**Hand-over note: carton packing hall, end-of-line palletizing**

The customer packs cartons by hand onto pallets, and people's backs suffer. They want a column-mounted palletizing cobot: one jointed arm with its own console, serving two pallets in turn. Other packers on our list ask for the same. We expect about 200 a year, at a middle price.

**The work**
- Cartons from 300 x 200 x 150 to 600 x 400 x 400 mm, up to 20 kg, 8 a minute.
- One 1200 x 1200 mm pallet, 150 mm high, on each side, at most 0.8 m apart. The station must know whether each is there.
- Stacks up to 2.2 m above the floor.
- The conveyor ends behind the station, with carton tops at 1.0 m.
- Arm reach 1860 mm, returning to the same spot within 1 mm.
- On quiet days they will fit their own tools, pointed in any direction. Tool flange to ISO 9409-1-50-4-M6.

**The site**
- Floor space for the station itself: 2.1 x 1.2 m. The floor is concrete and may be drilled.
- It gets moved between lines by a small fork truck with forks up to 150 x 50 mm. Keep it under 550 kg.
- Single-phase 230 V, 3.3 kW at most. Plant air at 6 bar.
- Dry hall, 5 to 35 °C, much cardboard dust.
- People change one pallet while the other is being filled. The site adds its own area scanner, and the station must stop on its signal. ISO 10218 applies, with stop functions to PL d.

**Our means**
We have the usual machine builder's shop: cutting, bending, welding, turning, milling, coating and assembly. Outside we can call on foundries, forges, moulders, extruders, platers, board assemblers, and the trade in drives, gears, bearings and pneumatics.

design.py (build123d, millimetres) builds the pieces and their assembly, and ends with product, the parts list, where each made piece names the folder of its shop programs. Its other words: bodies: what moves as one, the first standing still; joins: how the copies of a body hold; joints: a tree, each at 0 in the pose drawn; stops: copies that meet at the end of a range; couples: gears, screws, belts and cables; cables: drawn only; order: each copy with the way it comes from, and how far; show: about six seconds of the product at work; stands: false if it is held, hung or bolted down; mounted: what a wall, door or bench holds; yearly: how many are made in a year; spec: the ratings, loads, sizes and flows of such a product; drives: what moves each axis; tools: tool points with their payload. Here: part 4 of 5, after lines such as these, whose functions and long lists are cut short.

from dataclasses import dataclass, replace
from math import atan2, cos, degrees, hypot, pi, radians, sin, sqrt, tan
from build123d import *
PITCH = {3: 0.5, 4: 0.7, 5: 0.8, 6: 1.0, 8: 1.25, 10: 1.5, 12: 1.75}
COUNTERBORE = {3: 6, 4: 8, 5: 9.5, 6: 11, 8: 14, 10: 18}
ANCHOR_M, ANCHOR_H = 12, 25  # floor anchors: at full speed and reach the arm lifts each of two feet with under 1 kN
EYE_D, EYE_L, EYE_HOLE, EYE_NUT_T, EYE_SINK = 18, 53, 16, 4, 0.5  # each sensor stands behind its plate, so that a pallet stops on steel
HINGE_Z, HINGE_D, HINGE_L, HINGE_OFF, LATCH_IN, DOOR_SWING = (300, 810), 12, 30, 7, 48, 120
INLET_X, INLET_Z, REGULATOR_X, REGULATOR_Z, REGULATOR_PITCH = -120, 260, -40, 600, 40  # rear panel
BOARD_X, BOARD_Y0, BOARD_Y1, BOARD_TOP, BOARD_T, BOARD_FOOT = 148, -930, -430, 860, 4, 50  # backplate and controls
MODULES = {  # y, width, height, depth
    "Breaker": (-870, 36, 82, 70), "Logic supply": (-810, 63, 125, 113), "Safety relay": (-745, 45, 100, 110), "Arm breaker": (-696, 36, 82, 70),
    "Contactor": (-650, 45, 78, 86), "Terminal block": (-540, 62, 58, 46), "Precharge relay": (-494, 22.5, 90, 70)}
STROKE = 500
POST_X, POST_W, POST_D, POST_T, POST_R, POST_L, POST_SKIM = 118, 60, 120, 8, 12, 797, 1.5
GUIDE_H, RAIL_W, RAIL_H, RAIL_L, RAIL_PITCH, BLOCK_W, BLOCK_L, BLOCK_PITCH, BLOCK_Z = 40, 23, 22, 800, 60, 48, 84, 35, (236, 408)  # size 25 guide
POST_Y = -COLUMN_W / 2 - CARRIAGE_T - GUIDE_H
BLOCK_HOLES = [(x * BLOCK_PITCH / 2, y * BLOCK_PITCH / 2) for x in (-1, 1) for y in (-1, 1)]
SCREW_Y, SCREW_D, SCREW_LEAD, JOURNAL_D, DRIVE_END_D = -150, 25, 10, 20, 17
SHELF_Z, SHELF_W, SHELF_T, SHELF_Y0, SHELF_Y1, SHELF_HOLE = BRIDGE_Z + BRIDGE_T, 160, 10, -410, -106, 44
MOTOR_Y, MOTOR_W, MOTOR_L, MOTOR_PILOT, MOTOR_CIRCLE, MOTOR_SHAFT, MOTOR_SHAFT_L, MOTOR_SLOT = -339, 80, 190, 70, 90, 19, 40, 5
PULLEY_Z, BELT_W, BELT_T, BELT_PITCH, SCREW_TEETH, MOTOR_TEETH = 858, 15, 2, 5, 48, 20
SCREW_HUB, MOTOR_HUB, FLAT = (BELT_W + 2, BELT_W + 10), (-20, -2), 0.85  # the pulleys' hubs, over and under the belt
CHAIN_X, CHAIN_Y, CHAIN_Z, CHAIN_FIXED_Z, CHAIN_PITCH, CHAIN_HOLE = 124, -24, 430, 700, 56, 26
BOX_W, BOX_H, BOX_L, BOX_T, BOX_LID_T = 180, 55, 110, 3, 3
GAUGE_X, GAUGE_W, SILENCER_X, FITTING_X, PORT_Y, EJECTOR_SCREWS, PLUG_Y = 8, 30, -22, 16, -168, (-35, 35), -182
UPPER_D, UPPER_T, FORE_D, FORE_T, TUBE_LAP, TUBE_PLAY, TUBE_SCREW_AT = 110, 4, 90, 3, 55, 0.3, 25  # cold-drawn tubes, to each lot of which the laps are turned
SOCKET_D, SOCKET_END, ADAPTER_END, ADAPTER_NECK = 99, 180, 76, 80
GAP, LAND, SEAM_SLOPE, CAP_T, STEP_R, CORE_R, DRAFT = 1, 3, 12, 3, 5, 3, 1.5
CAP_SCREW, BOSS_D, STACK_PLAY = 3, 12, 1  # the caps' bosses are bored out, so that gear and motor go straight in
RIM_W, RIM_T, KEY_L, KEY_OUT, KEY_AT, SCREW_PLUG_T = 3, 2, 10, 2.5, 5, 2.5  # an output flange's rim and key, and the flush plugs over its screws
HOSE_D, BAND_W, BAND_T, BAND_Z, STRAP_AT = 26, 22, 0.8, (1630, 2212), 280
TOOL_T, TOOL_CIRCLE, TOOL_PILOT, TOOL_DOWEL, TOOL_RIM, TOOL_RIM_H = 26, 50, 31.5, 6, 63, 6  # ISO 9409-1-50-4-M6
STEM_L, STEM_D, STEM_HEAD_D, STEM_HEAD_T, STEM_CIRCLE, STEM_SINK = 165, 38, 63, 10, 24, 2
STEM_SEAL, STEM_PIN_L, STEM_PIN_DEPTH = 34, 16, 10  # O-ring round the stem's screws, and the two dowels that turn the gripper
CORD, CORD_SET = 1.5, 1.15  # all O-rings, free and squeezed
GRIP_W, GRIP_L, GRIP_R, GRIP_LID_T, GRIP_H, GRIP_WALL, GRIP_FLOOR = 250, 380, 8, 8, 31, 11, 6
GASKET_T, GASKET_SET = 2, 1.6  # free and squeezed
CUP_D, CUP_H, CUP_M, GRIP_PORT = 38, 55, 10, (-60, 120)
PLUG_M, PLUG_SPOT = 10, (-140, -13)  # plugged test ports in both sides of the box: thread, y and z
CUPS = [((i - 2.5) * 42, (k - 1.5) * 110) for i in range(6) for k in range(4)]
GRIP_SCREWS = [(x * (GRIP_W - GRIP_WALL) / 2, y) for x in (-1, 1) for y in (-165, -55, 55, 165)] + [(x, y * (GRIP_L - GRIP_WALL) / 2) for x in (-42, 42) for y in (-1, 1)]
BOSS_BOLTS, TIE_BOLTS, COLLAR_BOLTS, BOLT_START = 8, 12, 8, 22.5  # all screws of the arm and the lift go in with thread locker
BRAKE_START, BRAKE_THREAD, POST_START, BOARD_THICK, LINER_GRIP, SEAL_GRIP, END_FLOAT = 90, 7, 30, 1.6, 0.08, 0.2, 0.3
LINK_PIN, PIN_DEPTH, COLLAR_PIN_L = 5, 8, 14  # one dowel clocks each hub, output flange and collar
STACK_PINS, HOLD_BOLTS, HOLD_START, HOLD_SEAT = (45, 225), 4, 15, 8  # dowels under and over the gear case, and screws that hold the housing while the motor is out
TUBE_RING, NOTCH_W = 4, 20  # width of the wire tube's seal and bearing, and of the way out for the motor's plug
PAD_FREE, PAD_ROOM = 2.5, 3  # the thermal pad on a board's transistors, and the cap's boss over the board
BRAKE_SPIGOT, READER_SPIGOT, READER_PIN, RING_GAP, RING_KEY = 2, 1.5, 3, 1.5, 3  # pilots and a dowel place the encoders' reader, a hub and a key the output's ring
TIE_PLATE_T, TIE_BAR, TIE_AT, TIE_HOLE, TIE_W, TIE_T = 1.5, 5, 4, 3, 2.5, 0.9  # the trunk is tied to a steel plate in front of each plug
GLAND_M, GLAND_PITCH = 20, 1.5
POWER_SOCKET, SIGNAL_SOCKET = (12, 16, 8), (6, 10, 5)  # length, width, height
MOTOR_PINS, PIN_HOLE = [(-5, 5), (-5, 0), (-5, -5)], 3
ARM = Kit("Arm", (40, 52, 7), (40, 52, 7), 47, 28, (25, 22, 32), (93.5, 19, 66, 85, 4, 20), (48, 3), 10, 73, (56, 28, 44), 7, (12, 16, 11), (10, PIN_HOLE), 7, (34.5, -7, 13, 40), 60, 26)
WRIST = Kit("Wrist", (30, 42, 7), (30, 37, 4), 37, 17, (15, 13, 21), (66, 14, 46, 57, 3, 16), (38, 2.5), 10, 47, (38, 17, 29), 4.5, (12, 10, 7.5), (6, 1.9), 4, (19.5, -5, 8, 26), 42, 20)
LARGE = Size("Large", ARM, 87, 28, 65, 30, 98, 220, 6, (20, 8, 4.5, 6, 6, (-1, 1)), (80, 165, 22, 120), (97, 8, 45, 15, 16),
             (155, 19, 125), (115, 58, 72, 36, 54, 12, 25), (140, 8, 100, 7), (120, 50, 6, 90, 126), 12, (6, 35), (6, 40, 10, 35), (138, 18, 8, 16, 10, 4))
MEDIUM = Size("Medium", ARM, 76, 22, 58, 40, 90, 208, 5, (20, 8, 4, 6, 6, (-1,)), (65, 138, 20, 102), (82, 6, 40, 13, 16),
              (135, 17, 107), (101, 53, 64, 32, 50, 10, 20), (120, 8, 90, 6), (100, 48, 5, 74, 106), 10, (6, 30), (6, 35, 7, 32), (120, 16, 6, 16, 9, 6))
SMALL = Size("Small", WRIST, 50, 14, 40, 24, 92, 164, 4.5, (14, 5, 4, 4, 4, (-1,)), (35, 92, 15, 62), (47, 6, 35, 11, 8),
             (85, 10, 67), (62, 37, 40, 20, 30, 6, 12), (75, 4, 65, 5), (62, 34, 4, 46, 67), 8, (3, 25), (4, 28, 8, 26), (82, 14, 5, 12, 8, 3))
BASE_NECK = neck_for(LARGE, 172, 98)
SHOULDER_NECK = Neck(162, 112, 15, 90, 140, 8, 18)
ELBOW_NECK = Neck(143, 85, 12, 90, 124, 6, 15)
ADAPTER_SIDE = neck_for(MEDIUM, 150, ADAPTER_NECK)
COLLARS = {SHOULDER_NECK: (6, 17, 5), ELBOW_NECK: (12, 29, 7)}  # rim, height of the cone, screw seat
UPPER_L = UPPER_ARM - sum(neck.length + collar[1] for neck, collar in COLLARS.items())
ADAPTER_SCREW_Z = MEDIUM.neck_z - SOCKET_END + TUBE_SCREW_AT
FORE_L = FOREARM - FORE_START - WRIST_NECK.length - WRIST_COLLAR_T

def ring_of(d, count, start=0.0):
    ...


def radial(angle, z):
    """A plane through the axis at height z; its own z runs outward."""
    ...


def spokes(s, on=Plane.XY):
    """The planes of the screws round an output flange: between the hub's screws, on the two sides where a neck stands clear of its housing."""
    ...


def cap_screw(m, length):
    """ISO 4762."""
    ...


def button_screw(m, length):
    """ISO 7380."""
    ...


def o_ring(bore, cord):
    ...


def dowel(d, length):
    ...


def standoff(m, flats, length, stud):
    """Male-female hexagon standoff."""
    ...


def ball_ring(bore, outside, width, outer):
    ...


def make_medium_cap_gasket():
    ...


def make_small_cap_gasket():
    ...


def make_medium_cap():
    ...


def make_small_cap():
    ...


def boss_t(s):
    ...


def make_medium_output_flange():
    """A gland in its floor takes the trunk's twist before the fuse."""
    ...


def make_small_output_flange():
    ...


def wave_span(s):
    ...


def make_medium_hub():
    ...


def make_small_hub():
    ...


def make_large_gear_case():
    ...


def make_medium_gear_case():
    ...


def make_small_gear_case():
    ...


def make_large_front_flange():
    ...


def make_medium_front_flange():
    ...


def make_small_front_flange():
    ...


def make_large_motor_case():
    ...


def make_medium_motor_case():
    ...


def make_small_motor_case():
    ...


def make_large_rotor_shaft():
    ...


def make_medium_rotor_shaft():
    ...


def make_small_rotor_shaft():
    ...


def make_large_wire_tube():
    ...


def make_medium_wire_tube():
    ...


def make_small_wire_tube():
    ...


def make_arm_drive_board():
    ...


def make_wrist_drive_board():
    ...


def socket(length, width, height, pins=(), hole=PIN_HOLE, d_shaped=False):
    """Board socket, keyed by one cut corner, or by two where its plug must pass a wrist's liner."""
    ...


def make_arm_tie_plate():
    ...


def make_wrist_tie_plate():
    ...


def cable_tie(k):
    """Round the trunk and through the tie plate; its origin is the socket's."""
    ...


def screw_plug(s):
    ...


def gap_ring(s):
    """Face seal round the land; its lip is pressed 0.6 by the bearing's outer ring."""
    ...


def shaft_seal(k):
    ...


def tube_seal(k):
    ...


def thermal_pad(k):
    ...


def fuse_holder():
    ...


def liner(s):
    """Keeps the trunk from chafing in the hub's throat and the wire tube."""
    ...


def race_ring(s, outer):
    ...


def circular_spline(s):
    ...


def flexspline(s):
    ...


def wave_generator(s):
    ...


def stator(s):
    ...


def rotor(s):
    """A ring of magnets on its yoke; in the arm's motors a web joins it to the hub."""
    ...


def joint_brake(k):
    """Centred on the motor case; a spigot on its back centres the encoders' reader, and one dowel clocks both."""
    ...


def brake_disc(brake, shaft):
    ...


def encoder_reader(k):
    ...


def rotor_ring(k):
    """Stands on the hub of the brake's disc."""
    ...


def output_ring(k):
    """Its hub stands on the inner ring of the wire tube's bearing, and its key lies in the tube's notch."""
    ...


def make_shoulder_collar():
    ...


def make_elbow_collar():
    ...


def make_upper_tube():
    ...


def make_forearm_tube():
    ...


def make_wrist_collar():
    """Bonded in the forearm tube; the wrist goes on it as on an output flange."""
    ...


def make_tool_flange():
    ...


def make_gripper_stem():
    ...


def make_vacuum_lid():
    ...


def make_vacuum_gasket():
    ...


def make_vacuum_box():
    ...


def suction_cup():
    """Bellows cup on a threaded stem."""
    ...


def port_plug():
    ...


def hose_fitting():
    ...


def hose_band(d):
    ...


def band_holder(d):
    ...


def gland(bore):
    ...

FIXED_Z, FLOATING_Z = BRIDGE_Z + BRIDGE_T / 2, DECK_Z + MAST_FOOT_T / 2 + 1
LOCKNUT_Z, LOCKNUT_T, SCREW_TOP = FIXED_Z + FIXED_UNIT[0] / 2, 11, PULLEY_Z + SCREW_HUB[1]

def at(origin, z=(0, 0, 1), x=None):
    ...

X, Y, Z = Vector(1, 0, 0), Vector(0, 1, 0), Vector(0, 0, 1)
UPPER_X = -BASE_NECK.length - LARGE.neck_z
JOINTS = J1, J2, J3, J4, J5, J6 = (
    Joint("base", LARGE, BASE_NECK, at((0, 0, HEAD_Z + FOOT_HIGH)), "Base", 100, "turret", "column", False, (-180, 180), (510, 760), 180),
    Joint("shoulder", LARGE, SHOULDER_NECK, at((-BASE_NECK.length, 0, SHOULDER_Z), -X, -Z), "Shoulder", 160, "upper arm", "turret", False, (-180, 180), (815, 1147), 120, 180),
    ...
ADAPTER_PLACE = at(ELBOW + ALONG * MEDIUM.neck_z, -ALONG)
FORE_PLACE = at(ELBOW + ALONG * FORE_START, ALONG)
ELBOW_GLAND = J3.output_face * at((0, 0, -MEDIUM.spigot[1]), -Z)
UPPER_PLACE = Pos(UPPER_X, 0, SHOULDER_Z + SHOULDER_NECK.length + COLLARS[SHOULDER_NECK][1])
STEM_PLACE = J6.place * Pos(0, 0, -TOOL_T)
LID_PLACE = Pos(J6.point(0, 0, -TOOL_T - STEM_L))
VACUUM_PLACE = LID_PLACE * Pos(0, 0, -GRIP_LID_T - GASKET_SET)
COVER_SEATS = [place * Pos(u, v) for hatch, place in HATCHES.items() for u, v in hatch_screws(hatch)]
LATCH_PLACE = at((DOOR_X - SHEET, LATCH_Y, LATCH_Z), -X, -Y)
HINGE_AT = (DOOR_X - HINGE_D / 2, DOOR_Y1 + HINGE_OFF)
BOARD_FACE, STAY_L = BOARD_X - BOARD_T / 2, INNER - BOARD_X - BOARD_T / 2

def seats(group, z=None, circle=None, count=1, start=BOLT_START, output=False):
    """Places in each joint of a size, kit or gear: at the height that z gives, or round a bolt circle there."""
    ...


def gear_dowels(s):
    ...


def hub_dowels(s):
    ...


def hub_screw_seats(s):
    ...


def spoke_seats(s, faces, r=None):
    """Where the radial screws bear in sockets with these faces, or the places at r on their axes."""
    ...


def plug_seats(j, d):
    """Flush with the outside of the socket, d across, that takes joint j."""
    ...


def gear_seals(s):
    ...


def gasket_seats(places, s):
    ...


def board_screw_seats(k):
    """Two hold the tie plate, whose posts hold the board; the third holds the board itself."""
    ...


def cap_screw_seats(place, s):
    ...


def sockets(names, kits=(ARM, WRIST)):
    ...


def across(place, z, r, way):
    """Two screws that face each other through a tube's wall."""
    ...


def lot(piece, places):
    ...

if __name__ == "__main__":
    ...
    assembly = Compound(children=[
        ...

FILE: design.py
        *lot(screw_plug(LARGE), plug_seats(J1, 2 * LARGE.r) + plug_seats(J2, BASE_NECK.d)),  # Large screw plug
        *lot(o_ring(LARGE.hub_seal, CORD), seats(LARGE, lambda s: s.race_top + CORD_SET / 2)),  # Large hub seal
        *lot(o_ring(LARGE.gear_seal, CORD), gear_seals(LARGE)),  # Large gear seal
        *lot(make_large_gear_case(), seats(LARGE)),  # Large gear case
        *lot(make_large_front_flange(), seats(LARGE)),  # Large front flange
        *lot(make_large_motor_case(), seats(LARGE)),  # Large motor case
        *lot(make_large_rotor_shaft(), seats(LARGE)),  # Large rotor shaft
        *lot(make_large_wire_tube(), seats(LARGE)),  # Large wire tube
        *lot(liner(LARGE), seats(LARGE, lambda s: s.throat_z)),  # Large liner
        *lot(gap_ring(LARGE), seats(LARGE)),  # Large gap ring
        *lot(race_ring(LARGE, False), seats(LARGE, lambda s: LAND, output=True)),  # Large inner race
        *lot(race_ring(LARGE, True), seats(LARGE, lambda s: LAND)),  # Large outer race
        *lot(stator(LARGE), seats(LARGE)),  # Large stator
        *lot(rotor(LARGE), seats(LARGE)),  # Large rotor
        *lot(cap_screw(*LARGE.hub[1:3]), hub_screw_seats(LARGE)),  # Large hub screw
        *lot(cap_screw(*LARGE.cup[5:7]), seats(LARGE, lambda s: s.hub_top + boss_t(s), LARGE.cup[4], BOSS_BOLTS, 0, output=True)),  # Large boss screw
        *lot(cap_screw(*LARGE.tie[1:3]), seats(LARGE, lambda s: s.foot_top, LARGE.tie[0], TIE_BOLTS, 0)),  # Large tie screw
        *lot(cap_screw(*LARGE.hold), seats(LARGE, lambda s: s.plate_top + HOLD_SEAT, LARGE.tie[0], HOLD_BOLTS, HOLD_START)),  # Large housing screw
        *lot(dowel(*LARGE.pins[:2]), gear_dowels(LARGE)),  # Large gear dowel
        *lot(dowel(LINK_PIN, LARGE.pins[3]), hub_dowels(LARGE)),  # Large hub dowel
        *lot(make_medium_cap(), [J3.place, ADAPTER_PLACE]),  # Medium cap
        *lot(make_medium_cap_gasket(), gasket_seats([J3.place, ADAPTER_PLACE], MEDIUM)),  # Medium cap gasket
        *lot(cap_screw(CAP_SCREW, 20), [seat for place in (J3.place, ADAPTER_PLACE) for seat in cap_screw_seats(place, MEDIUM)]),  # Medium cap screw
        *lot(make_medium_hub(), seats(MEDIUM, output=True)),  # Medium hub
        *lot(make_medium_output_flange(), seats(MEDIUM, output=True)),  # Medium output flange
        *lot(cap_screw(*MEDIUM.spigot[2:4]), spoke_seats(MEDIUM, seats(MEDIUM, output=True))),  # Medium flange screw
        *lot(screw_plug(MEDIUM), plug_seats(J3, ADAPTER_SIDE.d)),  # Medium screw plug
        *lot(o_ring(MEDIUM.hub_seal, CORD), seats(MEDIUM, lambda s: s.race_top + CORD_SET / 2)),  # Medium hub seal
        *lot(o_ring(MEDIUM.gear_seal, CORD), gear_seals(MEDIUM)),  # Medium gear seal
        *lot(make_medium_gear_case(), seats(MEDIUM)),  # Medium gear case
        *lot(make_medium_front_flange(), seats(MEDIUM)),  # Medium front flange
        *lot(make_medium_motor_case(), seats(MEDIUM)),  # Medium motor case
        *lot(make_medium_rotor_shaft(), seats(MEDIUM)),  # Medium rotor shaft
        *lot(make_medium_wire_tube(), seats(MEDIUM)),  # Medium wire tube
        *lot(liner(MEDIUM), seats(MEDIUM, lambda s: s.throat_z)),  # Medium liner
        *lot(gap_ring(MEDIUM), seats(MEDIUM)),  # Medium gap ring
        *lot(race_ring(MEDIUM, False), seats(MEDIUM, lambda s: LAND, output=True)),  # Medium inner race
        *lot(race_ring(MEDIUM, True), seats(MEDIUM, lambda s: LAND)),  # Medium outer race
        *lot(stator(MEDIUM), seats(MEDIUM)),  # Medium stator
        *lot(rotor(MEDIUM), seats(MEDIUM)),  # Medium rotor
        *lot(cap_screw(*MEDIUM.hub[1:3]), hub_screw_seats(MEDIUM)),  # Medium hub screw
        *lot(cap_screw(*MEDIUM.cup[5:7]), seats(MEDIUM, lambda s: s.hub_top + boss_t(s), MEDIUM.cup[4], BOSS_BOLTS, 0, output=True)),  # Medium boss screw
        *lot(cap_screw(*MEDIUM.tie[1:3]), seats(MEDIUM, lambda s: s.foot_top, MEDIUM.tie[0], TIE_BOLTS, 0)),  # Medium tie screw
        *lot(cap_screw(*MEDIUM.hold), seats(MEDIUM, lambda s: s.plate_top + HOLD_SEAT, MEDIUM.tie[0], HOLD_BOLTS, HOLD_START)),  # Medium housing screw
        *lot(dowel(*MEDIUM.pins[:2]), gear_dowels(MEDIUM)),  # Medium gear dowel
        *lot(dowel(LINK_PIN, MEDIUM.pins[3]), hub_dowels(MEDIUM)),  # Medium hub dowel
        *lot(make_small_cap(), seats(SMALL)),  # Small cap
        *lot(make_small_cap_gasket(), gasket_seats(seats(SMALL), SMALL)),  # Small cap gasket
        *lot(cap_screw(CAP_SCREW, 20), [seat for place in seats(SMALL) for seat in cap_screw_seats(place, SMALL)]),  # Small cap screw
        *lot(make_small_hub(), seats(SMALL, output=True)),  # Small hub
        *lot(make_small_output_flange(), seats(SMALL, output=True)),  # Small output flange
        *lot(cap_screw(*SMALL.spigot[2:4]), spoke_seats(SMALL, seats(SMALL, output=True))),  # Small flange screw
        *lot(o_ring(SMALL.hub_seal, CORD), seats(SMALL, lambda s: s.race_top + CORD_SET / 2)),  # Small hub seal
        *lot(o_ring(SMALL.gear_seal, CORD), gear_seals(SMALL)),  # Small gear seal
        *lot(make_small_gear_case(), seats(SMALL)),  # Small gear case
        *lot(make_small_front_flange(), seats(SMALL)),  # Small front flange
        *lot(make_small_motor_case(), seats(SMALL)),  # Small motor case
        *lot(make_small_rotor_shaft(), seats(SMALL)),  # Small rotor shaft
        *lot(make_small_wire_tube(), seats(SMALL)),  # Small wire tube
        *lot(liner(SMALL), seats(SMALL, lambda s: s.throat_z)),  # Small liner
        *lot(gap_ring(SMALL), seats(SMALL)),  # Small gap ring
        *lot(race_ring(SMALL, False), seats(SMALL, lambda s: LAND, output=True)),  # Small inner race
        *lot(race_ring(SMALL, True), seats(SMALL, lambda s: LAND)),  # Small outer race
        *lot(stator(SMALL), seats(SMALL)),  # Small stator
        *lot(rotor(SMALL), seats(SMALL)),  # Small rotor
        *lot(cap_screw(*SMALL.hub[1:3]), hub_screw_seats(SMALL)),  # Small hub screw
        *lot(cap_screw(*SMALL.cup[5:7]), seats(SMALL, lambda s: s.hub_top + boss_t(s), SMALL.cup[4], BOSS_BOLTS, 0, output=True)),  # Small boss screw
        *lot(cap_screw(*SMALL.tie[1:3]), seats(SMALL, lambda s: s.foot_top, SMALL.tie[0], TIE_BOLTS, 0)),  # Small tie screw
        *lot(cap_screw(*SMALL.hold), seats(SMALL, lambda s: s.plate_top + HOLD_SEAT, SMALL.tie[0], HOLD_BOLTS, HOLD_START)),  # Small housing screw
        *lot(dowel(*SMALL.pins[:2]), gear_dowels(SMALL)),  # Small gear dowel
        *lot(dowel(LINK_PIN, SMALL.pins[3]), hub_dowels(SMALL)),  # Small hub dowel
        *lot(circular_spline(LARGE), seats("Base")),  # Base circular spline
        *lot(flexspline(LARGE), seats("Base", output=True)),  # Base flexspline
        *lot(wave_generator(LARGE), seats("Base")),  # Base wave generator
        *lot(circular_spline(LARGE), seats("Shoulder")),  # Shoulder circular spline
        *lot(flexspline(LARGE), seats("Shoulder", output=True)),  # Shoulder flexspline
        *lot(wave_generator(LARGE), seats("Shoulder")),  # Shoulder wave generator
        *lot(circular_spline(MEDIUM), seats("Elbow")),  # Elbow circular spline
        *lot(flexspline(MEDIUM), seats("Elbow", output=True)),  # Elbow flexspline
        *lot(wave_generator(MEDIUM), seats("Elbow")),  # Elbow wave generator
        *lot(circular_spline(SMALL), seats("Wrist")),  # Wrist circular spline
        *lot(flexspline(SMALL), seats("Wrist", output=True)),  # Wrist flexspline
        *lot(wave_generator(SMALL), seats("Wrist")),  # Wrist wave generator
        *lot(shaft_seal(ARM), seats(ARM, lambda s: s.front_z - 4.5)),  # Arm shaft seal
        *lot(ball_ring(*ARM.bearing, False), seats(ARM, lambda s: s.front_z)),  # Arm front inner ring
        *lot(ball_ring(*ARM.bearing, True), seats(ARM, lambda s: s.front_z)),  # Arm front outer ring
        *lot(ball_ring(*ARM.rear, False), seats(ARM, lambda s: s.rear_z)),  # Arm rear inner ring
        *lot(ball_ring(*ARM.rear, True), seats(ARM, lambda s: s.rear_z)),  # Arm rear outer ring
        *lot(tube_seal(ARM), seats(ARM, lambda s: wave_span(s)[0])),  # Arm tube seal
        *lot(ball_ring(ARM.tube[0], ARM.tube[2], TUBE_RING, False), seats(ARM, lambda s: s.shaft_top - TUBE_RING)),  # Arm tube inner ring
        *lot(ball_ring(ARM.tube[0], ARM.tube[2], TUBE_RING, True), seats(ARM, lambda s: s.shaft_top - TUBE_RING)),  # Arm tube outer ring
        *lot(joint_brake(ARM), [j.place * Pos(0, 0, j.size.case_top) for j in (J1, J3)]),  # Arm brake
        *lot(brake_disc(ARM.brake, ARM.seat), [j.place * Pos(0, 0, j.size.case_top) for j in (J1, J3)]),  # Arm brake disc
        J2.place * Pos(0, 0, LARGE.case_top) * joint_brake(ARM),  # Shoulder brake-1
        J2.place * Pos(0, 0, LARGE.case_top) * brake_disc(ARM.brake, ARM.seat),  # Shoulder brake disc-1
        *lot(cap_screw(*ARM.brake[4:6]), seats(ARM, lambda s: s.brake_top - s.kit.brake[4] - 0.5, ARM.brake[3], 3, BRAKE_START)),  # Arm brake screw
        *lot(encoder_reader(ARM), seats(ARM, lambda s: s.brake_top)),  # Arm encoder reader
        *lot(rotor_ring(ARM), seats(ARM, lambda s: s.brake_top + 2)),  # Arm rotor encoder
        *lot(output_ring(ARM), seats(ARM, lambda s: s.shaft_top)),  # Arm output encoder
        *lot(dowel(READER_PIN, ARM.pin_length), [place * Pos(*ARM.reader_pin[0]) for place in seats(ARM, lambda s: s.case_top - s.kit.pin_depth)]),  # Arm reader dowel
        *lot(standoff(3, 5, ARM.post, 6), seats(ARM, lambda s: s.brake_top + 2, ARM.post_circle, 3, POST_START)),  # Arm standoff
        *lot(make_arm_drive_board(), seats(ARM, lambda s: s.board_z)),  # Arm drive board
        *lot(cap_screw(3, 6), board_screw_seats(ARM)),  # Arm board screw
        *lot(standoff(3, 5, ARM.plate_post, 6), [place * Pos(*spot) for place in seats(ARM, lambda s: s.board_z + BOARD_THICK) for spot in ARM.posts[:2]]),  # Arm plate post
        *lot(make_arm_tie_plate(), seats(ARM, lambda s: s.tie_plate_z)),  # Arm tie plate
        *lot(cable_tie(ARM), sockets(("rim", "bore"), [ARM])),  # Arm cable tie
        *lot(thermal_pad(ARM), seats(ARM, lambda s: s.boss_z)),  # Arm thermal pad
        *lot(socket(*ARM.plug, ARM.trunk_pins, ARM.poles[1]), sockets(("rim", "bore"), [ARM])),  # Arm trunk socket
        *lot(shaft_seal(WRIST), seats(WRIST, lambda s: s.front_z - 4.5)),  # Wrist shaft seal
        *lot(ball_ring(*WRIST.bearing, False), seats(WRIST, lambda s: s.front_z)),  # Wrist front inner ring
        *lot(ball_ring(*WRIST.bearing, True), seats(WRIST, lambda s: s.front_z)),  # Wrist front outer ring
        *lot(ball_ring(*WRIST.rear, False), seats(WRIST, lambda s: s.rear_z)),  # Wrist rear inner ring
        *lot(ball_ring(*WRIST.rear, True), seats(WRIST, lambda s: s.rear_z)),  # Wrist rear outer ring
        *lot(tube_seal(WRIST), seats(WRIST, lambda s: wave_span(s)[0])),  # Wrist tube seal
        *lot(ball_ring(WRIST.tube[0], WRIST.tube[2], TUBE_RING, False), seats(WRIST, lambda s: s.shaft_top - TUBE_RING)),  # Wrist tube inner ring
        *lot(ball_ring(WRIST.tube[0], WRIST.tube[2], TUBE_RING, True), seats(WRIST, lambda s: s.shaft_top - TUBE_RING)),  # Wrist tube outer ring
        *lot(joint_brake(WRIST), seats(WRIST, lambda s: s.case_top)),  # Wrist brake
        *lot(brake_disc(WRIST.brake, WRIST.seat), seats(WRIST, lambda s: s.case_top)),  # Wrist brake disc
        *lot(cap_screw(*WRIST.brake[4:6]), seats(WRIST, lambda s: s.brake_top - s.kit.brake[4] - 0.5, WRIST.brake[3], 3, BRAKE_START)),  # Wrist brake screw
        *lot(encoder_reader(WRIST), seats(WRIST, lambda s: s.brake_top)),  # Wrist encoder reader
        *lot(rotor_ring(WRIST), seats(WRIST, lambda s: s.brake_top + 2)),  # Wrist rotor encoder
        *lot(output_ring(WRIST), seats(WRIST, lambda s: s.shaft_top)),  # Wrist output encoder
        *lot(dowel(READER_PIN, WRIST.pin_length), [place * Pos(*WRIST.reader_pin[0]) for place in seats(WRIST, lambda s: s.case_top - s.kit.pin_depth)]),  # Wrist reader dowel
        *lot(standoff(3, 5, WRIST.post, 6), seats(WRIST, lambda s: s.brake_top + 2, WRIST.post_circle, 3, POST_START)),  # Wrist standoff
        *lot(make_wrist_drive_board(), seats(WRIST, lambda s: s.board_z)),  # Wrist drive board
        *lot(cap_screw(3, 6), board_screw_seats(WRIST)),  # Wrist board screw
        *lot(standoff(3, 5, WRIST.plate_post, 6), [place * Pos(*spot) for place in seats(WRIST, lambda s: s.board_z + BOARD_THICK) for spot in WRIST.posts[:2]]),  # Wrist plate post
        *lot(make_wrist_tie_plate(), seats(WRIST, lambda s: s.tie_plate_z)),  # Wrist tie plate
        *lot(cable_tie(WRIST), sockets(("rim", "bore"), [WRIST])[:-1]),  # Wrist cable tie
        *lot(thermal_pad(WRIST), seats(WRIST, lambda s: s.boss_z)),  # Wrist thermal pad
        *lot(socket(*WRIST.plug, WRIST.trunk_pins, WRIST.poles[1], d_shaped=True), sockets(("rim", "bore"), [WRIST])),  # Wrist trunk socket
        *lot(socket(*POWER_SOCKET, MOTOR_PINS), sockets(["motor"])),  # Motor socket
        *lot(socket(*SIGNAL_SOCKET), sockets(["brake", "encoder"])),  # Signal socket
        ADAPTER_PLACE * Pos(0, 0, MEDIUM.boss_z) * fuse_holder(),  # Wrist fuse-1
        ELBOW_GLAND * gland(ARM.trunk),  # Trunk gland-1
        J2.neck_face * make_shoulder_collar(),  # Shoulder collar-1
        J3.neck_face * make_elbow_collar(),  # Elbow collar-1
        J4.neck_face * make_wrist_collar(),  # Wrist collar-1
        *lot(dowel(LINK_PIN, COLLAR_PIN_L), [j.neck_face * Pos(*j.neck.pin[0], -PIN_DEPTH) for j in (J2, J3)]),  # Collar dowel
        *lot(dowel(LINK_PIN, KEY_L), [face * radial(0, -KEY_AT).offset(s.spigot[0] / 2 + KEY_OUT - KEY_L).location for face, s in [*[(j.output_face, j.size) for j in JOINTS], (J4.neck_face, SMALL)]]),  # Flange key
        UPPER_PLACE * make_upper_tube(),  # Upper tube-1
        FORE_PLACE * make_forearm_tube(),  # Forearm tube-1
        *lot(cap_screw(8, 20), [J2.neck_face * Pos(x, y, COLLARS[SHOULDER_NECK][2]) for x, y in SHOULDER_NECK.holes]),  # Shoulder collar screw
        *lot(cap_screw(6, 20), [J3.neck_face * Pos(x, y, COLLARS[ELBOW_NECK][2]) for x, y in ELBOW_NECK.holes]),  # Elbow collar screw
        *lot(cap_screw(*SMALL.spigot[2:4]), spoke_seats(SMALL, [J4.neck_face])),  # Wrist collar screw
        *lot(button_screw(5, 10), [*across(UPPER_PLACE, TUBE_SCREW_AT, UPPER_D / 2, Y), *across(UPPER_PLACE, UPPER_L - TUBE_SCREW_AT, UPPER_D / 2, Y)]),  # Upper tube screw
        *lot(button_screw(3, 8), across(ADAPTER_PLACE, ADAPTER_SCREW_Z, SOCKET_D / 2, X)),  # Adapter screw
        *lot(button_screw(5, 10), across(FORE_PLACE, FORE_L - TUBE_SCREW_AT, FORE_D / 2, X)),  # Forearm screw
        *lot(hose_band(UPPER_D), [Pos(UPPER_X, 0, z) for z in BAND_Z]),  # Hose band
        *lot(band_holder(UPPER_D), [Pos(UPPER_X, 0, z) for z in BAND_Z]),  # Band holder
        FORE_PLACE * Pos(0, 0, STRAP_AT) * hose_band(FORE_D),  # Hose strap-1
        FORE_PLACE * Pos(0, 0, STRAP_AT) * band_holder(FORE_D),  # Strap holder-1
        J6.place * make_tool_flange(),  # Tool flange-1
        STEM_PLACE * Pos(TOOL_CIRCLE / 2, 0, -5) * dowel(TOOL_DOWEL, 12),  # Tool dowel-1
        STEM_PLACE * make_gripper_stem(),  # Gripper stem-1
        *lot(cap_screw(6, 20), [STEM_PLACE * at((x, y, -STEM_HEAD_T), -Z) for x, y in ring_of(TOOL_CIRCLE, 4, 45)]),  # Stem screw
        LID_PLACE * Pos(0, 0, CORD_SET / 2 - STEM_SINK) * o_ring(STEM_SEAL, CORD),  # Stem seal-1
        *lot(dowel(TOOL_DOWEL, STEM_PIN_L), [STEM_PLACE * Pos(x, y, STEM_PIN_DEPTH - STEM_L - STEM_SINK - STEM_PIN_L) for x, y in ring_of(STEM_CIRCLE, 2)]),  # Stem dowel
        LID_PLACE * make_vacuum_lid(),  # Vacuum lid-1
        *lot(cap_screw(6, 20), [LID_PLACE * at((x, y, -GRIP_LID_T), -Z) for x, y in ring_of(STEM_CIRCLE, 4, 45)]),  # Stem foot screw
        VACUUM_PLACE * Pos(0, 0, (GASKET_SET - GASKET_T) / 2) * make_vacuum_gasket(),  # Vacuum gasket-1
        VACUUM_PLACE * make_vacuum_box(),  # Vacuum box-1
        *lot(button_screw(5, 20), [LID_PLACE * Pos(x, y) for x, y in GRIP_SCREWS]),  # Gripper screw
        *lot(suction_cup(), [VACUUM_PLACE * Pos(x, y, -GRIP_H) for x, y in CUPS]),  # Suction cup
        *lot(port_plug(), [VACUUM_PLACE * at((x * GRIP_W / 2, *PLUG_SPOT), x * X) for x in (-1, 1)]),  # Port plug
        LID_PLACE * Pos(*GRIP_PORT) * hose_fitting(),  # Hose fitting-1
    ])


# ---- The product
def each(name, count, first=1):
    return [f"{name}-{k}" for k in range(first, first + count)]


def made(name, material, finish, **more):
    return {name: {"folder": name.lower().replace(" ", "_"), "material": material, "finish": finish, **more}}


def bought(name, what, grams=None, finish=None, material=None, threads=None):
    given = {"grams": grams, "finish": finish, "material": material, "threads": threads}
    return {name: {"bought": what, **{k: v for k, v in given.items() if v}}}


def thread(d, z0, z1, spots=((0, 0),), male=False, pitch=None):
    return [{"male": male, "d": d, "pitch": pitch or PITCH[d], "from": [x, y, z0], "to": [x, y, z1]} for x, y in spots]


STEEL, SHEET_STEEL, ALLOY, CAST = "mild steel S235", "steel DC01", "aluminium 6061-T6", "aluminium A356"
BLACK, WHITE, GREY, SILVER, DARK = "#1f1f21 paint", "#e9e9e8 paint", "#3b3b39 paint", "#cbccce paint", "#303032 paint"
BARREL = thread(22, 0, -16, male=True, pitch=1)
PIECES = {}

for names, material, finish in (
        (("Deck plate", "Front wall", "Rear wall", "Side wall", "Spine rib", "Cross rib", "Beam wall", "Short beam wall", "Beam end", "Fork pocket", "Column pad", "Foot pad", "Foot bracket"), STEEL, BLACK),
        (("Sensor plate",), SHEET_STEEL, BLACK),
        (("Mast foot", "Mast post", "Mast bridge", "Motor shelf", "Nut bracket", "Column tube", "Column floor", "Column head", "Arm plate", "Carriage"), STEEL, GREY),
        (("Left panel", "Right panel", "Front panel", "Console top", "Rear hood", "Door", "Belt cover", "Lift cover"), SHEET_STEEL, WHITE),
        (("Belt guard", "Guard side"), SHEET_STEEL, GREY), (("Door rail", "Door stile", "Cable duct"), STEEL, WHITE), (("Backplate",), STEEL, "zinc steel"),
        (("Door gasket", "Large cap gasket", "Medium cap gasket", "Small cap gasket"), "foam", "black foam"), (("Vacuum gasket",), "rubber NBR", "black rubber"),
        (("Base housing", "Shoulder housing", "Elbow housing", "Wrist housing", "Elbow adapter"), CAST, SILVER),
        (("Arm foot", "Large cap", "Medium cap", "Small cap"), ALLOY, SILVER),
        (("Upper tube", "Forearm tube", "Valve box", "Valve lid", "Vacuum lid", "Vacuum box", "Gripper stem"), ALLOY, DARK),
        (("Shoulder collar", "Elbow collar"), ALLOY, BLACK), (("Wrist collar", "Tool flange"), ALLOY, "aluminium"),
        (("Arm tie plate", "Wrist tie plate"), "stainless steel 304", "stainless steel"), (("Arm drive board", "Wrist drive board"), "FR4", "green plastic")):
    for name in names:
        PIECES |= made(name, material, finish)
for name, what in {
        "Mast bolt": "ISO4762 M12x50", "Rail screw": "ISO4762 M6x20", "Bearing unit screw": "ISO4762 M8x55", "Pulley screw": "ISO4026 M4x5", "Bracket screw": "ISO4762 M10x30", "Lift brake screw": "ISO4762 M4x20",
        "Shelf screw": "ISO4762 M8x25", "Shelf washer": "ISO7089 M8", "Jack screw": "ISO4017 M6x60", "Jack nut": "ISO4032 M6", "Foot dowel": "ISO2338 8x20", "Collar dowel": "ISO2338 5x14",
        "Nut screw": "ISO4762 M6x22", "Motor screw": "ISO4762 M6x30", "Motor nut": "ISO4032 M6", "Switch screw": "ISO4762 M4x10", "Carriage screw": "ISO4762 M6x20", "Chain screw": "ISO4762 M5x10",
        "Ejector screw": "ISO7380 M4x10", "Holder screw": "ISO7380 M5x10", "Guard screw": "ISO7380 M5x10", "Rear screw": "ISO7380 M5x10", "Elbow nut": "ISO4035 M12x1", "Cover nut": "CLINCH M5",
        "Plate screw": "ISO7380 M4x6", "Arm foot screw": "ISO4762 M10x20", "Arm plate screw": "ISO4762 M10x20", "Arm dowel": "ISO2338 8x24", "Wrist collar screw": "ISO4762 M5x12", "Flange key": "ISO2338 5x10",
        "Dock screw": "ISO7380 M4x10 with thread lock", "Latch screw": "ISO7380 M5x10", "Tool dowel": "ISO2338 6x12", "Stem seal": "ORING 34x1.5", "Stem screw": "ISO4762 M6x20", "Stem foot screw": "ISO4762 M6x20", "Stem dowel": "ISO2338 6x16"}.items():
    PIECES |= bought(name, what)
for name, what in {"Shoulder collar screw": "ISO4762 M8x20", "Elbow collar screw": "ISO4762 M6x20", "Upper tube screw": "ISO7380 M5x10", "Forearm screw": "ISO7380 M5x10", "Gripper screw": "ISO7380 M5x20",
                   "Anchor washer": "ISO7089 M12", "Anchor nut": "ISO4032 M12"}.items():
    PIECES |= bought(name, what, finish="blackened steel")
for name, what in {"Foot screw": "ISO4762 M10x20", "Sensor plate screw": "ISO7380 M5x10", "Lid screw": "ISO4762 M5x120", "Deck screw": "ISO7380 M6x12", "Cover screw": "ISO7380 M5x8",
                   "Stay screw": "ISO7380 M4x8", "Adapter screw": "ISO7380 M3x8", "Foot washer": "ISO7089 M10"}.items():
    PIECES |= bought(name, what, finish="zinc steel")
for row in (
        ("Pallet sensor", "photoelectric sensor M18, diffuse, 24 V", 30, "black plastic", "PBT-GF30", thread(EYE_D, 0, -EYE_L, male=True, pitch=1)),
        ("Floor anchor", "wedge anchor M12 for concrete, set 70 deep, 10 kN", None, "blackened steel", "steel", thread(ANCHOR_M, 0, ANCHOR_H, male=True)),
        *[(name, f"blind-mate flanged panel {what}, 32 mm shell with cable grip, two 65 A poles and four 5 A pins", 70, "steel", "brass") for name, what in (("Column socket", "socket"), ("Foot plug", "plug"))],
        ("Trunk gland", "cable gland M20x1.5 with twist grip, for 7 mm", 14, "black plastic", "PA6", thread(GLAND_M, 0, -12, male=True, pitch=GLAND_PITCH)),
        ("Sensor nut", "sensor nut M18x1", 6, "steel", STEEL, thread(EYE_D, 0, EYE_NUT_T, pitch=1)),
        ("Guide rail", "profile rail HGR25 x 800", 2570, "steel", "steel"),
        ("Guide block", "linear guide block HGH25CA", 510, "steel", "steel", [{"male": False, "d": 6, "pitch": 1, "from": [x, GUIDE_H, z], "to": [x, GUIDE_H - 9, z]} for x, z in BLOCK_HOLES]),
        ("Screw bearing", "fixed bearing unit BK20", 1050, "blackened steel", "steel"), ("Screw bearing ring", "fixed bearing unit BK20", 140, "steel", "steel"),
        ("Floating bearing", "floating bearing unit BF20", 680, "blackened steel", "steel"), ("Floating bearing ring", "floating bearing unit BF20", 70, "steel", "steel"),
        ("Screw brake", "spring-applied brake 83.5 mm, 24 V 18 W, 5 N m", 480, "zinc steel", "steel"), ("Screw brake disc", "spring-applied brake 83.5 mm, 24 V 18 W, 5 N m", 70, "blackened steel", "steel"),
        ("Ball screw", "ball screw 25 x 10 with flange nut", 2400, "steel", "steel", thread(JOURNAL_D, LOCKNUT_Z - 2, LOCKNUT_Z + LOCKNUT_T + 3, male=True, pitch=1)),
        ("Ball nut", "ball screw 25 x 10 with flange nut", 520, "steel", "steel"),
        ("Locknut", "bearing locknut M20x1", 30, "blackened steel", "steel", thread(JOURNAL_D, 0, LOCKNUT_T, pitch=1)),
        *[(f"{name} pulley", f"timing pulley HTD 5M, {teeth} teeth, {flanges}, D bore", grams, "aluminium", "aluminium",
           [{"male": False, "d": 4, "pitch": PITCH[4], "from": [bore / 2 + 5, 0, sum(hub) / 2], "to": [bore / 2 - FLAT, 0, sum(hub) / 2]}])
          for name, teeth, flanges, bore, hub, grams in (("Screw", SCREW_TEETH, "one flange", DRIVE_END_D, SCREW_HUB, 230), ("Motor", MOTOR_TEETH, "two flanges", MOTOR_SHAFT, MOTOR_HUB, 45))],
        ("Belt", "timing belt HTD 550-5M-15", 35, "black rubber", "rubber"),
        ("Lift motor", "servo motor 220 V 1 kW 3000 rpm with 24 V brake and absolute encoder", 3600, "black paint", "aluminium"),
        ("Lift motor shaft", "servo motor 220 V 1 kW 3000 rpm with 24 V brake and absolute encoder", 450, "steel", "steel"),
        ("Buffer", "rubber buffer 40 x 40 with M8 stud", 75, "black rubber", "rubber", thread(8, 0, -12, male=True)),
        ("Limit switch", "inductive proximity switch 18 x 18, 24 V", 30, "#e0a010 plastic", "PBT-GF30"),
        ("Cable bush", "grommet for a 26 mm hole", 3, "black rubber", "rubber"), ("Base bush", "long grommet for a 26 mm hole, bore 10", 6, "black rubber", "rubber"),
        ("Valve bush", "grommet for a 12 mm hole", 1, "black rubber", "rubber"), ("Duct bush", "end grommet for 25 mm square tube", 4, "black rubber", "rubber"),
        ("Cover peg", "self-clinching keyhole stud 5 mm", 2, "stainless steel", "stainless steel 304"), ("Cover grip", "snap-in flush pull 90 x 34", 22, "black plastic", "PA6"),
        ("Moving chain end", "cable chain end bracket with strain relief comb", 60, "black plastic", "PA6-GF30"),
        ("Fixed chain end", "cable chain end bracket with strain relief comb and M5 inserts", 70, "black plastic", "PA6-GF30", thread(5, 0, 12, [(x * CHAIN_PITCH / 2, 0) for x in (-1, 1)])),
        ("Backplate stay", "hexagon standoff M4 x 30, male-female", 9, "zinc steel", "steel", thread(4, 0, -BOARD_T, male=True) + thread(4, STAY_L, STAY_L - 9.6)),
        ("Ejector", "vacuum ejector with supply and blow-off valves and gauge port, 24 V 2 W", 280, "aluminium", "aluminium",
         thread(13.2, 0, 9, [(SILENCER_X, 0), (FITTING_X, 0)], pitch=1.337) + thread(4, 0, 10, [(x, 22) for x in EJECTOR_SCREWS])),
        ("Silencer", "silencer G1/4", 25, "#b9b9b6 plastic", "PA6", thread(13.2, 0, -BOX_T - 7, male=True, pitch=1.337)),
        ("Vacuum fitting", "inline vacuum filter G1/4 for 12 mm tube", 25, "black plastic", "PA6", thread(13.2, 0, -BOX_T - 7, male=True, pitch=1.337)),
        ("Pressure switch", "digital pressure switch 24 V, 30 mm panel clip", 40, "white plastic", "PBT-GF30"), ("Pressure display", "digital pressure switch 24 V, 30 mm panel clip", 2, "black plastic", "PC"),
        ("Air elbow", "elbow shut-off valve M12 for 6 mm tube", 45, "black plastic", "PBT-GF30", thread(12, 0, -10, male=True, pitch=1)),
        ("Column hose holder", "conduit holder 26 mm, flat foot", 18, "black plastic", "PA6"),
        ("Hose strap", "strap clamp 90 mm with conduit holder", 12, "#303032 plastic", "PA6"), ("Strap holder", "strap clamp 90 mm with conduit holder", 15, "black plastic", "PA6"),
        ("Hose band", "band clamp 110 mm with conduit holder", 70, "stainless steel", "stainless steel 304"), ("Band holder", "band clamp 110 mm with conduit holder", 15, "black plastic", "PA6"),
        ("Hinge pin", "weld-on hinge 60 mm with 120 degree stop", 45, WHITE, STEEL), ("Hinge knuckle", "weld-on hinge 60 mm with 120 degree stop", 35, WHITE, STEEL),
        ("Latch body", "quarter-turn latch 22 mm, 8 mm square drive, with friction spring", 35, "black paint", "zinc", BARREL),
        ("Latch spindle", "quarter-turn latch 22 mm, 8 mm square drive, with friction spring", 18, "chrome", "zinc", thread(5, -21.5, -9)), ("Latch tongue", "cranked latch tongue 45 mm", 40, "zinc steel", "steel"),
        ("Touch screen", "15 inch touch panel with cover glass, 24 V 20 W", 2600, "#151517 plastic", "glass"),
        ("Stop button", "emergency stop button 22 mm, key release, two NC contacts, 24 V", 55, "#b8203a plastic", "PC", BARREL), ("Keys", "key with ring and two spares", 14, "chrome", "nickel silver"),
        ("Push button", "steel push button 22 mm, 24 V", 30, "stainless steel", "stainless steel 304", BARREL), ("USB port", "USB panel socket 22 mm with cap", 20, "#242426 plastic", "PA6", BARREL),
        ("Lamp base", "LED dome lamp 46 mm, 24 V 1 W", 40, "#45454c plastic", "PC", BARREL), ("Lamp dome", "LED dome lamp 46 mm, 24 V 1 W", 12, "#d4d4e6 plastic", "PC"),
        ("Guard socket", "panel socket M12, 8 pins, 24 V, for a scanner or an outside stop", 25, "steel", "brass", BARREL),
        ("Conveyor socket", "panel socket M12, 5 pins, 24 V, for the conveyor's signals", 25, "steel", "brass", BARREL),
        ("Release button", "steel hold-to-run push button 22 mm, two contacts, 24 V", 35, "stainless steel", "stainless steel 304", BARREL),
        ("Rear stop button", "emergency stop button 22 mm, twist release, two NC contacts, 24 V", 50, "#b8203a plastic", "PC", BARREL),
        ("Panel nut", "panel nut M22x1", 6, "zinc steel", "steel", thread(22, 0, 4, pitch=1)),
        ("Isolator plate", "isolator handle 64 mm, padlockable", 35, "black plastic", "PA6", thread(22, 0, -14, male=True, pitch=1)),
        ("Isolator dial", "isolator handle 64 mm, padlockable", 8, "#d2b83c plastic", "PA6"), ("Isolator knob", "isolator handle 64 mm, padlockable", 25, "#b5353c plastic", "PA6"),
        ("Isolator switch", "main switch, two poles, 230 V 32 A", 150, "grey plastic", "PA6 V0", thread(22, 0, -14, pitch=1)),
        ("Filter fan", "filter fan 148 mm, 24 V 6 W", 520, "#cfcfcd plastic", "ABS V0"), ("Outlet filter", "outlet filter 148 mm", 180, "#cfcfcd plastic", "ABS V0"),
        ("Fan filter mat", "filter fan 148 mm, 24 V 6 W", 3, "#e4e4e2 felt", "felt"), ("Outlet filter mat", "outlet filter 148 mm", 3, "#e4e4e2 felt", "felt"),
        ("Gland", "cable gland M20x1.5", 12, "black plastic", "PA6", thread(20, 0, -12, male=True, pitch=1.5)), ("Gland nut", "gland nut M20x1.5", 3, "black plastic", "PA6", thread(20, 0, 4, pitch=1.5)),
        ("Regulator", "air filter regulator G1/4, 10 bar", 320, "grey paint", "aluminium", thread(5, 0, 12, [(x * REGULATOR_PITCH / 2, 0) for x in (-1, 1)])),
        ("Arm supply", "power supply 230 V to 48 V 3000 W", 4000, "aluminium", "aluminium"), ("Lift drive", "servo drive 230 V 1 kW with safe torque off and brake output", 1500, "#3c3f44 plastic", "PC-ABS V0"),
        ("Controller", "motion controller 24 V 25 W, CAN, Ethernet, 16 I/O", 1300, "#3c3f44 paint", "aluminium"), ("Brake chopper", "brake chopper 55 V with 200 W resistor", 800, "aluminium", "aluminium"),
        ("Earth stud", "earth stud M4 with ring lug and toothed lock washer", 6, "brass", "brass", thread(4, 0, -BOARD_T, male=True)),
        ("Welded earth stud", "weld-on earth tab with M4 stud, ring lug and toothed lock washer", 10, "copper", STEEL),
        ("DIN rail", "DIN rail 35 x 7.5", 150, "zinc steel", "steel"), ("Breaker", "circuit breaker, two poles, 230 V 20 A", 220, "white plastic", "PA6 V0"),
        ("Arm breaker", "DC circuit breaker, two poles, 60 V 50 A", 230, "white plastic", "PA6 V0"), ("Wrist fuse", "self-adhesive in-line fuse holder with blade fuse 58 V 25 A", 12, "black plastic", "PA6 V0"),
        ("Contactor", "DC contactor 60 V 80 A with mirror contact, 24 V coil", 480, "grey plastic", "PA6 V0"),
        ("Precharge relay", "precharge module 60 V: 10 A relay with mirror contact, 10 ohm 50 W resistor, 24 V coil", 160, "grey plastic", "PA6 V0"),
        ("Safety relay", "safety relay 24 V, two inputs of two channels, two instant and four off-delayed 6 A contacts", 330, "#e0c010 plastic", "PA6 V0"),
        ("Safety controller", "two-channel safety controller 24 V 8 W, PL d, with safe speed, position and stop for seven axes, CAN", 400, "#e0c010 plastic", "PA6 V0"),
        ("Logic supply", "power supply 230 V to 24 V 240 W", 1000, "aluminium", "aluminium"), ("Terminal block", "terminal strip 76 A with earth terminals", 200, "grey plastic", "PA6 V0"),
        ("Arm trunk socket", "keyed plug and socket, two 65 A poles and four 5 A pins", 5, "#e0b010 plastic", "PA6"), ("Wrist trunk socket", "D-shaped keyed plug and socket, two 30 A poles and four 3 A pins", 2, "#e0b010 plastic", "PA6"),
        ("Motor socket", "keyed plug and socket, three 65 A poles", 5, "#e0b010 plastic", "PA6"),
        ("Port plug", "hexagon plug M10x1 with bonded seal", 6, "blackened steel", "aluminium", thread(PLUG_M, 0, -8, male=True, pitch=1)),
        ("Signal socket", "keyed plug and socket, 1.25 mm pitch", 1, "white plastic", "PA6"),
        ("Suction cup", "bellows suction cup 38 mm with M10x1 stem and check valve", 22, "#1f62b0 rubber", "silicone", thread(CUP_M, 0, GRIP_FLOOR, male=True, pitch=1)),
        ("Hose fitting", "conduit and vacuum fitting M20x1.5", 25, "black plastic", "PA6", thread(20, 0, -GRIP_LID_T, male=True, pitch=1.5))):
    PIECES |= bought(*row)
for s, motor, grams in ((LARGE, "frameless motor 120 mm, 48 V 2 kW 6.4 N m", (1440, 760, 1000, 1500)), (MEDIUM, "frameless motor 100 mm, 48 V 1.5 kW 4.7 N m", (990, 590, 700, 1000)),
                        (SMALL, "frameless motor 62 mm, 48 V 400 W 1.3 N m", (240, 170, 220, 400))):
    race = "sealed crossed roller bearing {} x {} x {}, drilled to order".format(*s.race)
    for part, material in (("hub", "aluminium 7075-T6"), ("output flange", "aluminium 7075-T6"), ("gear case", ALLOY), ("front flange", ALLOY), ("motor case", ALLOY)):
        PIECES |= made(f"{s.name} {part}", material, "aluminium")
    PIECES |= made(f"{s.name} rotor shaft", "alloy steel 42CrMo4", "steel") | made(f"{s.name} wire tube", "alloy steel 42CrMo4", "steel")
    PIECES |= bought(f"{s.name} stator", motor, grams[0], "copper", "steel") | bought(f"{s.name} rotor", motor, grams[1], "blackened steel", "steel")
    PIECES |= bought(f"{s.name} inner race", race, grams[2], "steel", "steel")
    PIECES |= bought(f"{s.name} outer race", race, grams[3], "steel", "steel", thread(s.tie[1], 0, s.race[2], s.tie_holes) + thread(s.hold[0], 0, s.race[2], s.hold_holes))
    PIECES |= bought(f"{s.name} liner", f"PTFE cable sleeve {s.kit.tube[1]} x 0.5", round(s.kit.tube[1] * (s.tube_top - s.throat_z) / 300), "white plastic", "PTFE")
    PIECES |= bought(f"{s.name} gap ring", f"face seal ring for {s.land_d} mm", round(s.land_d / 15), "black rubber", "rubber NBR")
    for part, (m, length) in (("hub", s.hub[1:3]), ("boss", s.cup[5:7]), ("tie", s.tie[1:3]), ("housing", s.hold), ("cap", (CAP_SCREW, 20))):
        PIECES |= bought(f"{s.name} {part} screw", f"ISO4762 M{m}x{length}", finish="blackened steel")
    PIECES |= bought(f"{s.name} gear dowel", "ISO2338 {}x{}".format(*s.pins)) | bought(f"{s.name} hub dowel", f"ISO2338 {LINK_PIN}x{s.pins[3]}")
    PIECES |= bought(f"{s.name} gear seal", f"ORING {s.gear_seal:g}x{CORD}") | bought(f"{s.name} hub seal", f"ORING {s.hub_seal:g}x{CORD}")
    PIECES |= bought(f"{s.name} flange screw", "ISO4762 M{}x{}".format(*s.spigot[2:4]))
for s in (LARGE, MEDIUM):
    PIECES |= bought(f"{s.name} screw plug", f"flush plug for a counterbore of {COUNTERBORE[s.spigot[2]]} mm", 0.4, SILVER.replace("paint", "plastic"), "silicone")
for j, number, grams in ((J1, 45, (1050, 400, 850)), (J2, 45, (1050, 400, 850)), (J3, 40, (780, 290, 630)), (J4, 25, (210, 70, 105))):
    for part, g in zip(("circular spline", "flexspline", "wave generator"), grams):
        PIECES |= bought(f"{j.gear} {part}", f"strain wave gear set, size {number}, {j.ratio}:1", g, "steel", "steel")
for k, rating, numbers, grams in ((ARM, "20 W, 6 N m", (6808, 6808, 6705), (640, 110, 33, 33, 16)), (WRIST, "10 W, 2 N m", (6806, 6706, 6702), (210, 35, 24, 8, 10))):
    tube_ball = f"sealed ball bearing {numbers[2]}, {k.tube[0]} x {k.tube[2]} x {TUBE_RING}"
    for name, springs in [(k.name, rating)] + [("Shoulder", "20 W, 8.5 N m")] * (k is ARM):
        brake = f"spring-applied brake {k.brake[0]} mm with encoder pilot, 24 V {springs}"
        PIECES |= bought(f"{name} brake", brake, grams[0], "zinc steel", "steel", thread(3, k.brake[1], k.brake[1] - 6, k.posts)) | bought(f"{name} brake disc", brake, grams[1], "blackened steel", "steel")
    PIECES |= bought(f"{k.name} brake screw", f"ISO4762 M{k.brake[4]}x{k.brake[5]}") | bought(f"{k.name} reader dowel", f"ISO2338 {READER_PIN}x{k.pin_length}")
    for end, number, sizes, g in zip(("front", "rear"), numbers, (k.bearing, k.rear), grams[2:]):
        ball = "sealed ball bearing {}, {} x {} x {}".format(number, *sizes)
        PIECES |= bought(f"{k.name} {end} inner ring", ball, round(0.42 * g), "steel", "steel") | bought(f"{k.name} {end} outer ring", ball, round(0.58 * g), "steel", "steel")
    PIECES |= bought(f"{k.name} shaft seal", f"lip seal {k.bearing[0]} x {k.seal_d} x 4", 3, "black rubber", "rubber NBR")
    PIECES |= bought(f"{k.name} tube seal", f"lip seal {k.tube[0]} x {k.tube[2]} x {TUBE_RING}", 2, "black rubber", "rubber NBR")
    PIECES |= bought(f"{k.name} tube inner ring", tube_ball, round(k.tube[0] / 9), "steel", "steel") | bought(f"{k.name} tube outer ring", tube_ball, round(k.tube[2] / 9), "steel", "steel")
    PIECES |= bought(f"{k.name} thermal pad", "thermal gap pad {} x {} x {}, 6 W/mK".format(*k.pad[2:], PAD_FREE), round(k.pad[2] * k.pad[3] / 130), "grey rubber", "silicone")
    PIECES |= bought(f"{k.name} encoder reader", f"two-channel safety read head for two {k.ring[0]} mm magnetic rings, 3.3 V", 15, "green plastic", "FR4")
    PIECES |= bought(f"{k.name} rotor encoder", f"incremental magnetic ring {k.ring[0]} mm", grams[4], "blackened steel", "steel")
    PIECES |= bought(f"{k.name} output encoder", f"absolute magnetic ring {k.ring[0]} mm with keyed hub, 19 bit", grams[4] + 2, "blackened steel", "steel")
    for part, length in (("standoff", k.post), ("plate post", k.plate_post)):
        PIECES |= bought(f"{k.name} {part}", f"hexagon standoff M3 x {length:g}, male-female", length / 6, "brass", "brass", thread(3, 0, -6, male=True) + thread(3, length, max(length - 7.2, 1)))
    PIECES |= bought(f"{k.name} board screw", "ISO4762 M3x6") | bought(f"{k.name} cable tie", f"cable tie {TIE_W} x 100", 0.2, "black plastic", "PA6")
PIECES["Hose band"]["flexible"] = True  # thin strip, which opens at its buckle

COUNTS = {"boss screw": BOSS_BOLTS, "tie screw": TIE_BOLTS, "housing screw": HOLD_BOLTS, "gear dowel": 2, "cap screw": 4, "brake screw": 3, "standoff": 3, "board screw": 3, "trunk socket": 2, "Signal socket": 2,
          "gear seal": 3, "plate post": 2, "cable tie": 2}


def piece_of(j, part):
    return next(name for name in (part, f"{j.size.name} {part}", f"{j.gear} {part}", f"{j.size.kit.name} {part}") if name in PIECES)


def of(j, *parts):
    """The copies of these parts in joint j."""
    out, counts = [], COUNTS | {"hub screw": j.size.hub[4], "flange screw": len(spokes(j.size)), "screw plug": len(spokes(j.size))}
    for part in parts:
        name, n = piece_of(j, part), counts.get(part, 1)
        out += each(name, n, n * sum(piece_of(k, part) == name for k in JOINTS[:JOINTS.index(j)]) + 1)
    return out


def ties(j):
    """The trunk ends at the last board's rim."""
    return of(j, "cable tie")[:1 if j is J6 else 2]


def plugs(j):
    """The wrists' screws lie flush by themselves."""
    return [] if j.size is SMALL else of(j, "screw plug")


def one(j, part):
    return of(j, part)[0]


BODIES = {
    "frame": ["Deck plate-1"],
    "door": ["Door-1", *each("Door rail", 2), "Door stile-1", "Welded earth stud-2", "Door gasket-1", *each("Hinge knuckle", 2), "Latch body-1", "Panel nut-8"], "latch": ["Latch spindle-1", "Latch tongue-1", "Latch screw-1"],
    "ball screw": ["Ball screw-1", "Screw bearing ring-1", "Floating bearing ring-1", "Locknut-1", "Screw brake disc-1", "Screw pulley-1", "Pulley screw-1"], "lift rotor": ["Lift motor shaft-1", "Motor pulley-1", "Pulley screw-2"],
    "column": ["Column tube-1", "Column floor-1", "Column head-1", "Carriage-1", *each("Carriage screw", 16), *each("Guide block", 4), "Ball nut-1", *each("Nut screw", 6), "Nut bracket-1", *each("Bracket screw", 4),
               "Cable bush-1", "Valve bush-1", "Moving chain end-1", *each("Chain screw", 2), "Valve box-1", "Valve lid-1", *each("Lid screw", 4), "Ejector-1", *each("Ejector screw", 2),
               "Silencer-1", "Vacuum fitting-1", "Pressure switch-1", "Pressure display-1", "Air elbow-1", "Elbow nut-1", "Column hose holder-1", *each("Holder screw", 2),
               *each("Arm dowel", 2), "Column socket-1", "Foot plug-1", *each("Dock screw", 6), "Arm plate-1", *each("Arm plate screw", 4), "Arm foot-1", "Foot dowel-1", *each("Arm foot screw", 8)],
    "turret": [],
    "upper arm": ["Upper tube-1", "Shoulder collar-1", "Elbow collar-1", *each("Collar dowel", 2), *each("Shoulder collar screw", 8), *each("Elbow collar screw", 8), *each("Upper tube screw", 4), *each("Hose band", 2), *each("Band holder", 2)],
    "forearm": ["Elbow adapter-1", "Medium cap-2", *each("Medium cap screw", 4, 5), "Forearm tube-1", "Wrist collar-1", *each("Wrist collar screw", 6), *each("Adapter screw", 2), *each("Forearm screw", 2),
                "Flange key-7", "Medium cap gasket-2", "Trunk gland-1", "Wrist fuse-1", "Hose strap-1", "Strap holder-1"],
    "first wrist link": [], "second wrist link": [],
    "tool": ["Tool flange-1", "Tool dowel-1", "Gripper stem-1", *each("Stem screw", 4), "Stem seal-1", *each("Stem dowel", 2), "Vacuum lid-1", *each("Stem foot screw", 4), "Vacuum gasket-1", "Vacuum box-1",
             *each("Gripper screw", len(GRIP_SCREWS)), *each("Suction cup", len(CUPS)), *each("Port plug", 2), "Hose fitting-1"]}

ON_RAIL = [f"{name}-1" for name in MODULES] + ["Contactor-2"]
BASE_WALLS = ["Front wall-1", "Rear wall-1", *each("Side wall", 2), *each("Spine rib", 2), *each("Cross rib", 2), "Beam wall-1", "Short beam wall-1", *each("Beam end", 2)]
JOINS = [
    # MIG fillet welds on base, mast and column; TIG on cabinet and belt guard. Cut edges are broken 0.3 by hand before welding and coating, and are drawn square
    *[[name, "Deck plate-1", "weld"] for name in BASE_WALLS + ["Column pad-1"]],
    *[[fork, side, "weld"] for fork in each("Fork pocket", 2) for side in each("Side wall", 2)],
    *[[f"Foot pad-{k}", "Front wall-1" if k < 3 else "Rear wall-1", "weld"] for k in range(1, 5)],
    *[[post, plate, "weld"] for post in each("Mast post", 2) for plate in ("Mast foot-1", "Mast bridge-1")],
    ["Sensor nut-1", "Sensor plate-1", "weld"], ["Sensor nut-2", "Sensor plate-2", "weld"], *[[name, "Belt guard-1", "weld"] for name in each("Guard side", 2)],
    *[[name, "Column tube-1", "weld"] for name in ("Column floor-1", "Column head-1", "Carriage-1")],
    *[[side, name, "weld"] for side in ("Left panel-1", "Right panel-1") for name in ("Front panel-1", "Console top-1", "Rear hood-1")],
    *[[name, "Left panel-1", "weld"] for name in [*each("Hinge pin", 2), *each("Cable duct", 2), "Welded earth stud-1"]],
    *[[name, "Door-1", "weld"] for name in [*each("Hinge knuckle", 2), *each("Door rail", 2), "Door stile-1", "Welded earth stud-2"]],
    *[[name, "Rear hood-1" if k < 4 else "Right panel-1", "press"] for k, name in enumerate(each("Cover nut", len(COVER_SEATS)))],
    *[[name, "Right panel-1", "press"] for name in each("Cover peg", 2)], *[[name, "Lift cover-1", "snap"] for name in each("Cover grip", 2)],
    *[[name, f"Cable duct-{k % 2 + 1}", "press"] for k, name in enumerate(each("Duct bush", 4))],
    # the door's foam is self-adhesive; the screen's glass lies on adhesive tape, and the nuts of the five buttons clamp it too
    ["Door gasket-1", "Door-1", "glue"], ["Touch screen-1", "Console top-1", "glue"],
    ["Keys-1", "Stop button-1", "press"],
    ["Filter fan-1", "Front panel-1", "snap"], ["Outlet filter-1", "Left panel-1", "snap"], ["Pressure switch-1", "Valve lid-1", "snap"], ["Pressure display-1", "Pressure switch-1", "glue"],
    *[[name, "DIN rail-1", "snap"] for name in ON_RAIL], *[[name, "Upper tube-1", "clamp"] for name in each("Hose band", 2)], ["Hose strap-1", "Forearm tube-1", "clamp"],
    # a push fit under the unit's own circlip
    ["Floating bearing ring-1", "Ball screw-1", "press"],
    # epoxy in the tubes' laps carries the load; each link cures on the bench, in a jig that holds the pilots, dowel holes and keys of its two ends in line
    ["Upper tube-1", "Shoulder collar-1", "glue"], ["Upper tube-1", "Elbow collar-1", "glue"], ["Forearm tube-1", "Elbow adapter-1", "glue"], ["Forearm tube-1", "Wrist collar-1", "glue"],
    ["Wrist fuse-1", "Medium cap-2", "glue"], ["Medium cap gasket-2", "Medium cap-2", "glue"], ["Flange key-7", "Wrist collar-1", "press"], *[[name, "Gripper stem-1", "press"] for name in each("Stem dowel", 2)],
    ["Tool dowel-1", "Tool flange-1", "press"], *[[name, "Column head-1", "press"] for name in each("Arm dowel", 2)],
    ["Foot dowel-1", "Arm foot-1", "press"], *[[name, one(j, "housing"), "press"] for name, j in zip(each("Collar dowel", 2), (J2, J3))],
    *[[name, seat, "press"] for j, seat in ((J1, "Arm foot-1"), (J2, "Base housing-1"), (J3, "Elbow adapter-1")) for name in plugs(j)],
    ["Cable bush-1", "Column tube-1", "press"], ["Valve bush-1", "Column tube-1", "press"], ["Valve bush-2", "Motor shelf-1", "press"],
    ["Base bush-1", "Deck plate-1", "press"], ["Base bush-2", "Spine rib-1", "press"], ["Base bush-3", "Spine rib-2", "press"]]
MOVES = [
    {"name": "door", "type": "hinge", "on": "frame", "moves": "door", "at": [*HINGE_AT, HINGE_Z[0]], "axis": [0, 0, -1], "range": [0, DOOR_SWING], "after": {"latch": 90}, "holds_by": "hand"},
    {"name": "latch", "type": "hinge", "on": "door", "moves": "latch", "at": LATCH_PLACE.position, "axis": [1, 0, 0], "holds_by": ["Latch spindle-1", "Latch body-1"]},
    {"name": "lift", "type": "slide", "on": "frame", "moves": "column", "at": [POST_X, POST_Y + RAIL_H / 2, BLOCK_Z[0]], "axis": [0, 0, 1], "range": [0, STROKE]},
    {"name": "ball screw", "type": "hinge", "on": "frame", "moves": "ball screw", "at": [0, SCREW_Y, FIXED_Z], "axis": [0, 0, 1]},
    {"name": "lift rotor", "type": "hinge", "on": "frame", "moves": "lift rotor", "at": [0, MOTOR_Y, SHELF_Z], "axis": [0, 0, 1]}]
COUPLES = [{"follows": "ball screw", "drive": "lift", "ratio": -360 / SCREW_LEAD, "between": ["Ball screw-1", "Ball nut-1"], "unit": True},
           # the teeth give 48 to 20; the pulleys are drawn plain
           {"follows": "lift rotor", "drive": "ball screw", "between": ["Motor pulley-1", "Screw pulley-1"], "belt": "Belt-1"}]
# Rated torque is the motor's times the ratio at 80%, in the wrists what 400 W give at full speed; peak is what the gear or the board's current bears. The arm holds 20 kg at rated torque in every palletizing pose.
# Only stretched out level, or with the gripper held sideways, does a drive work between the two, and the controller limits the time spent so; it also keeps the arm off the cabinet and off itself.
# Shut in and uncooled, at 16 kPa in their air gaps, the motors hold 965 N m at the shoulder, 490 at the elbow and 108 at the wrists for long.
# The brakes hold 600, 1360 and 720 N m at base, shoulder and elbow: one and a half times the stretched arm's weight with 20 kg, or more.
# While this gripper's hose is fitted the controller holds wrist 3 to half a turn each way; it counts the turns, and stores the count when the brakes close.
DRIVES = [{"joint": "lift", "by": ["Lift motor-1", "Lift motor shaft-1"], "rated": 4000, "peak": 9000, "speed": 210, "brake": True}]
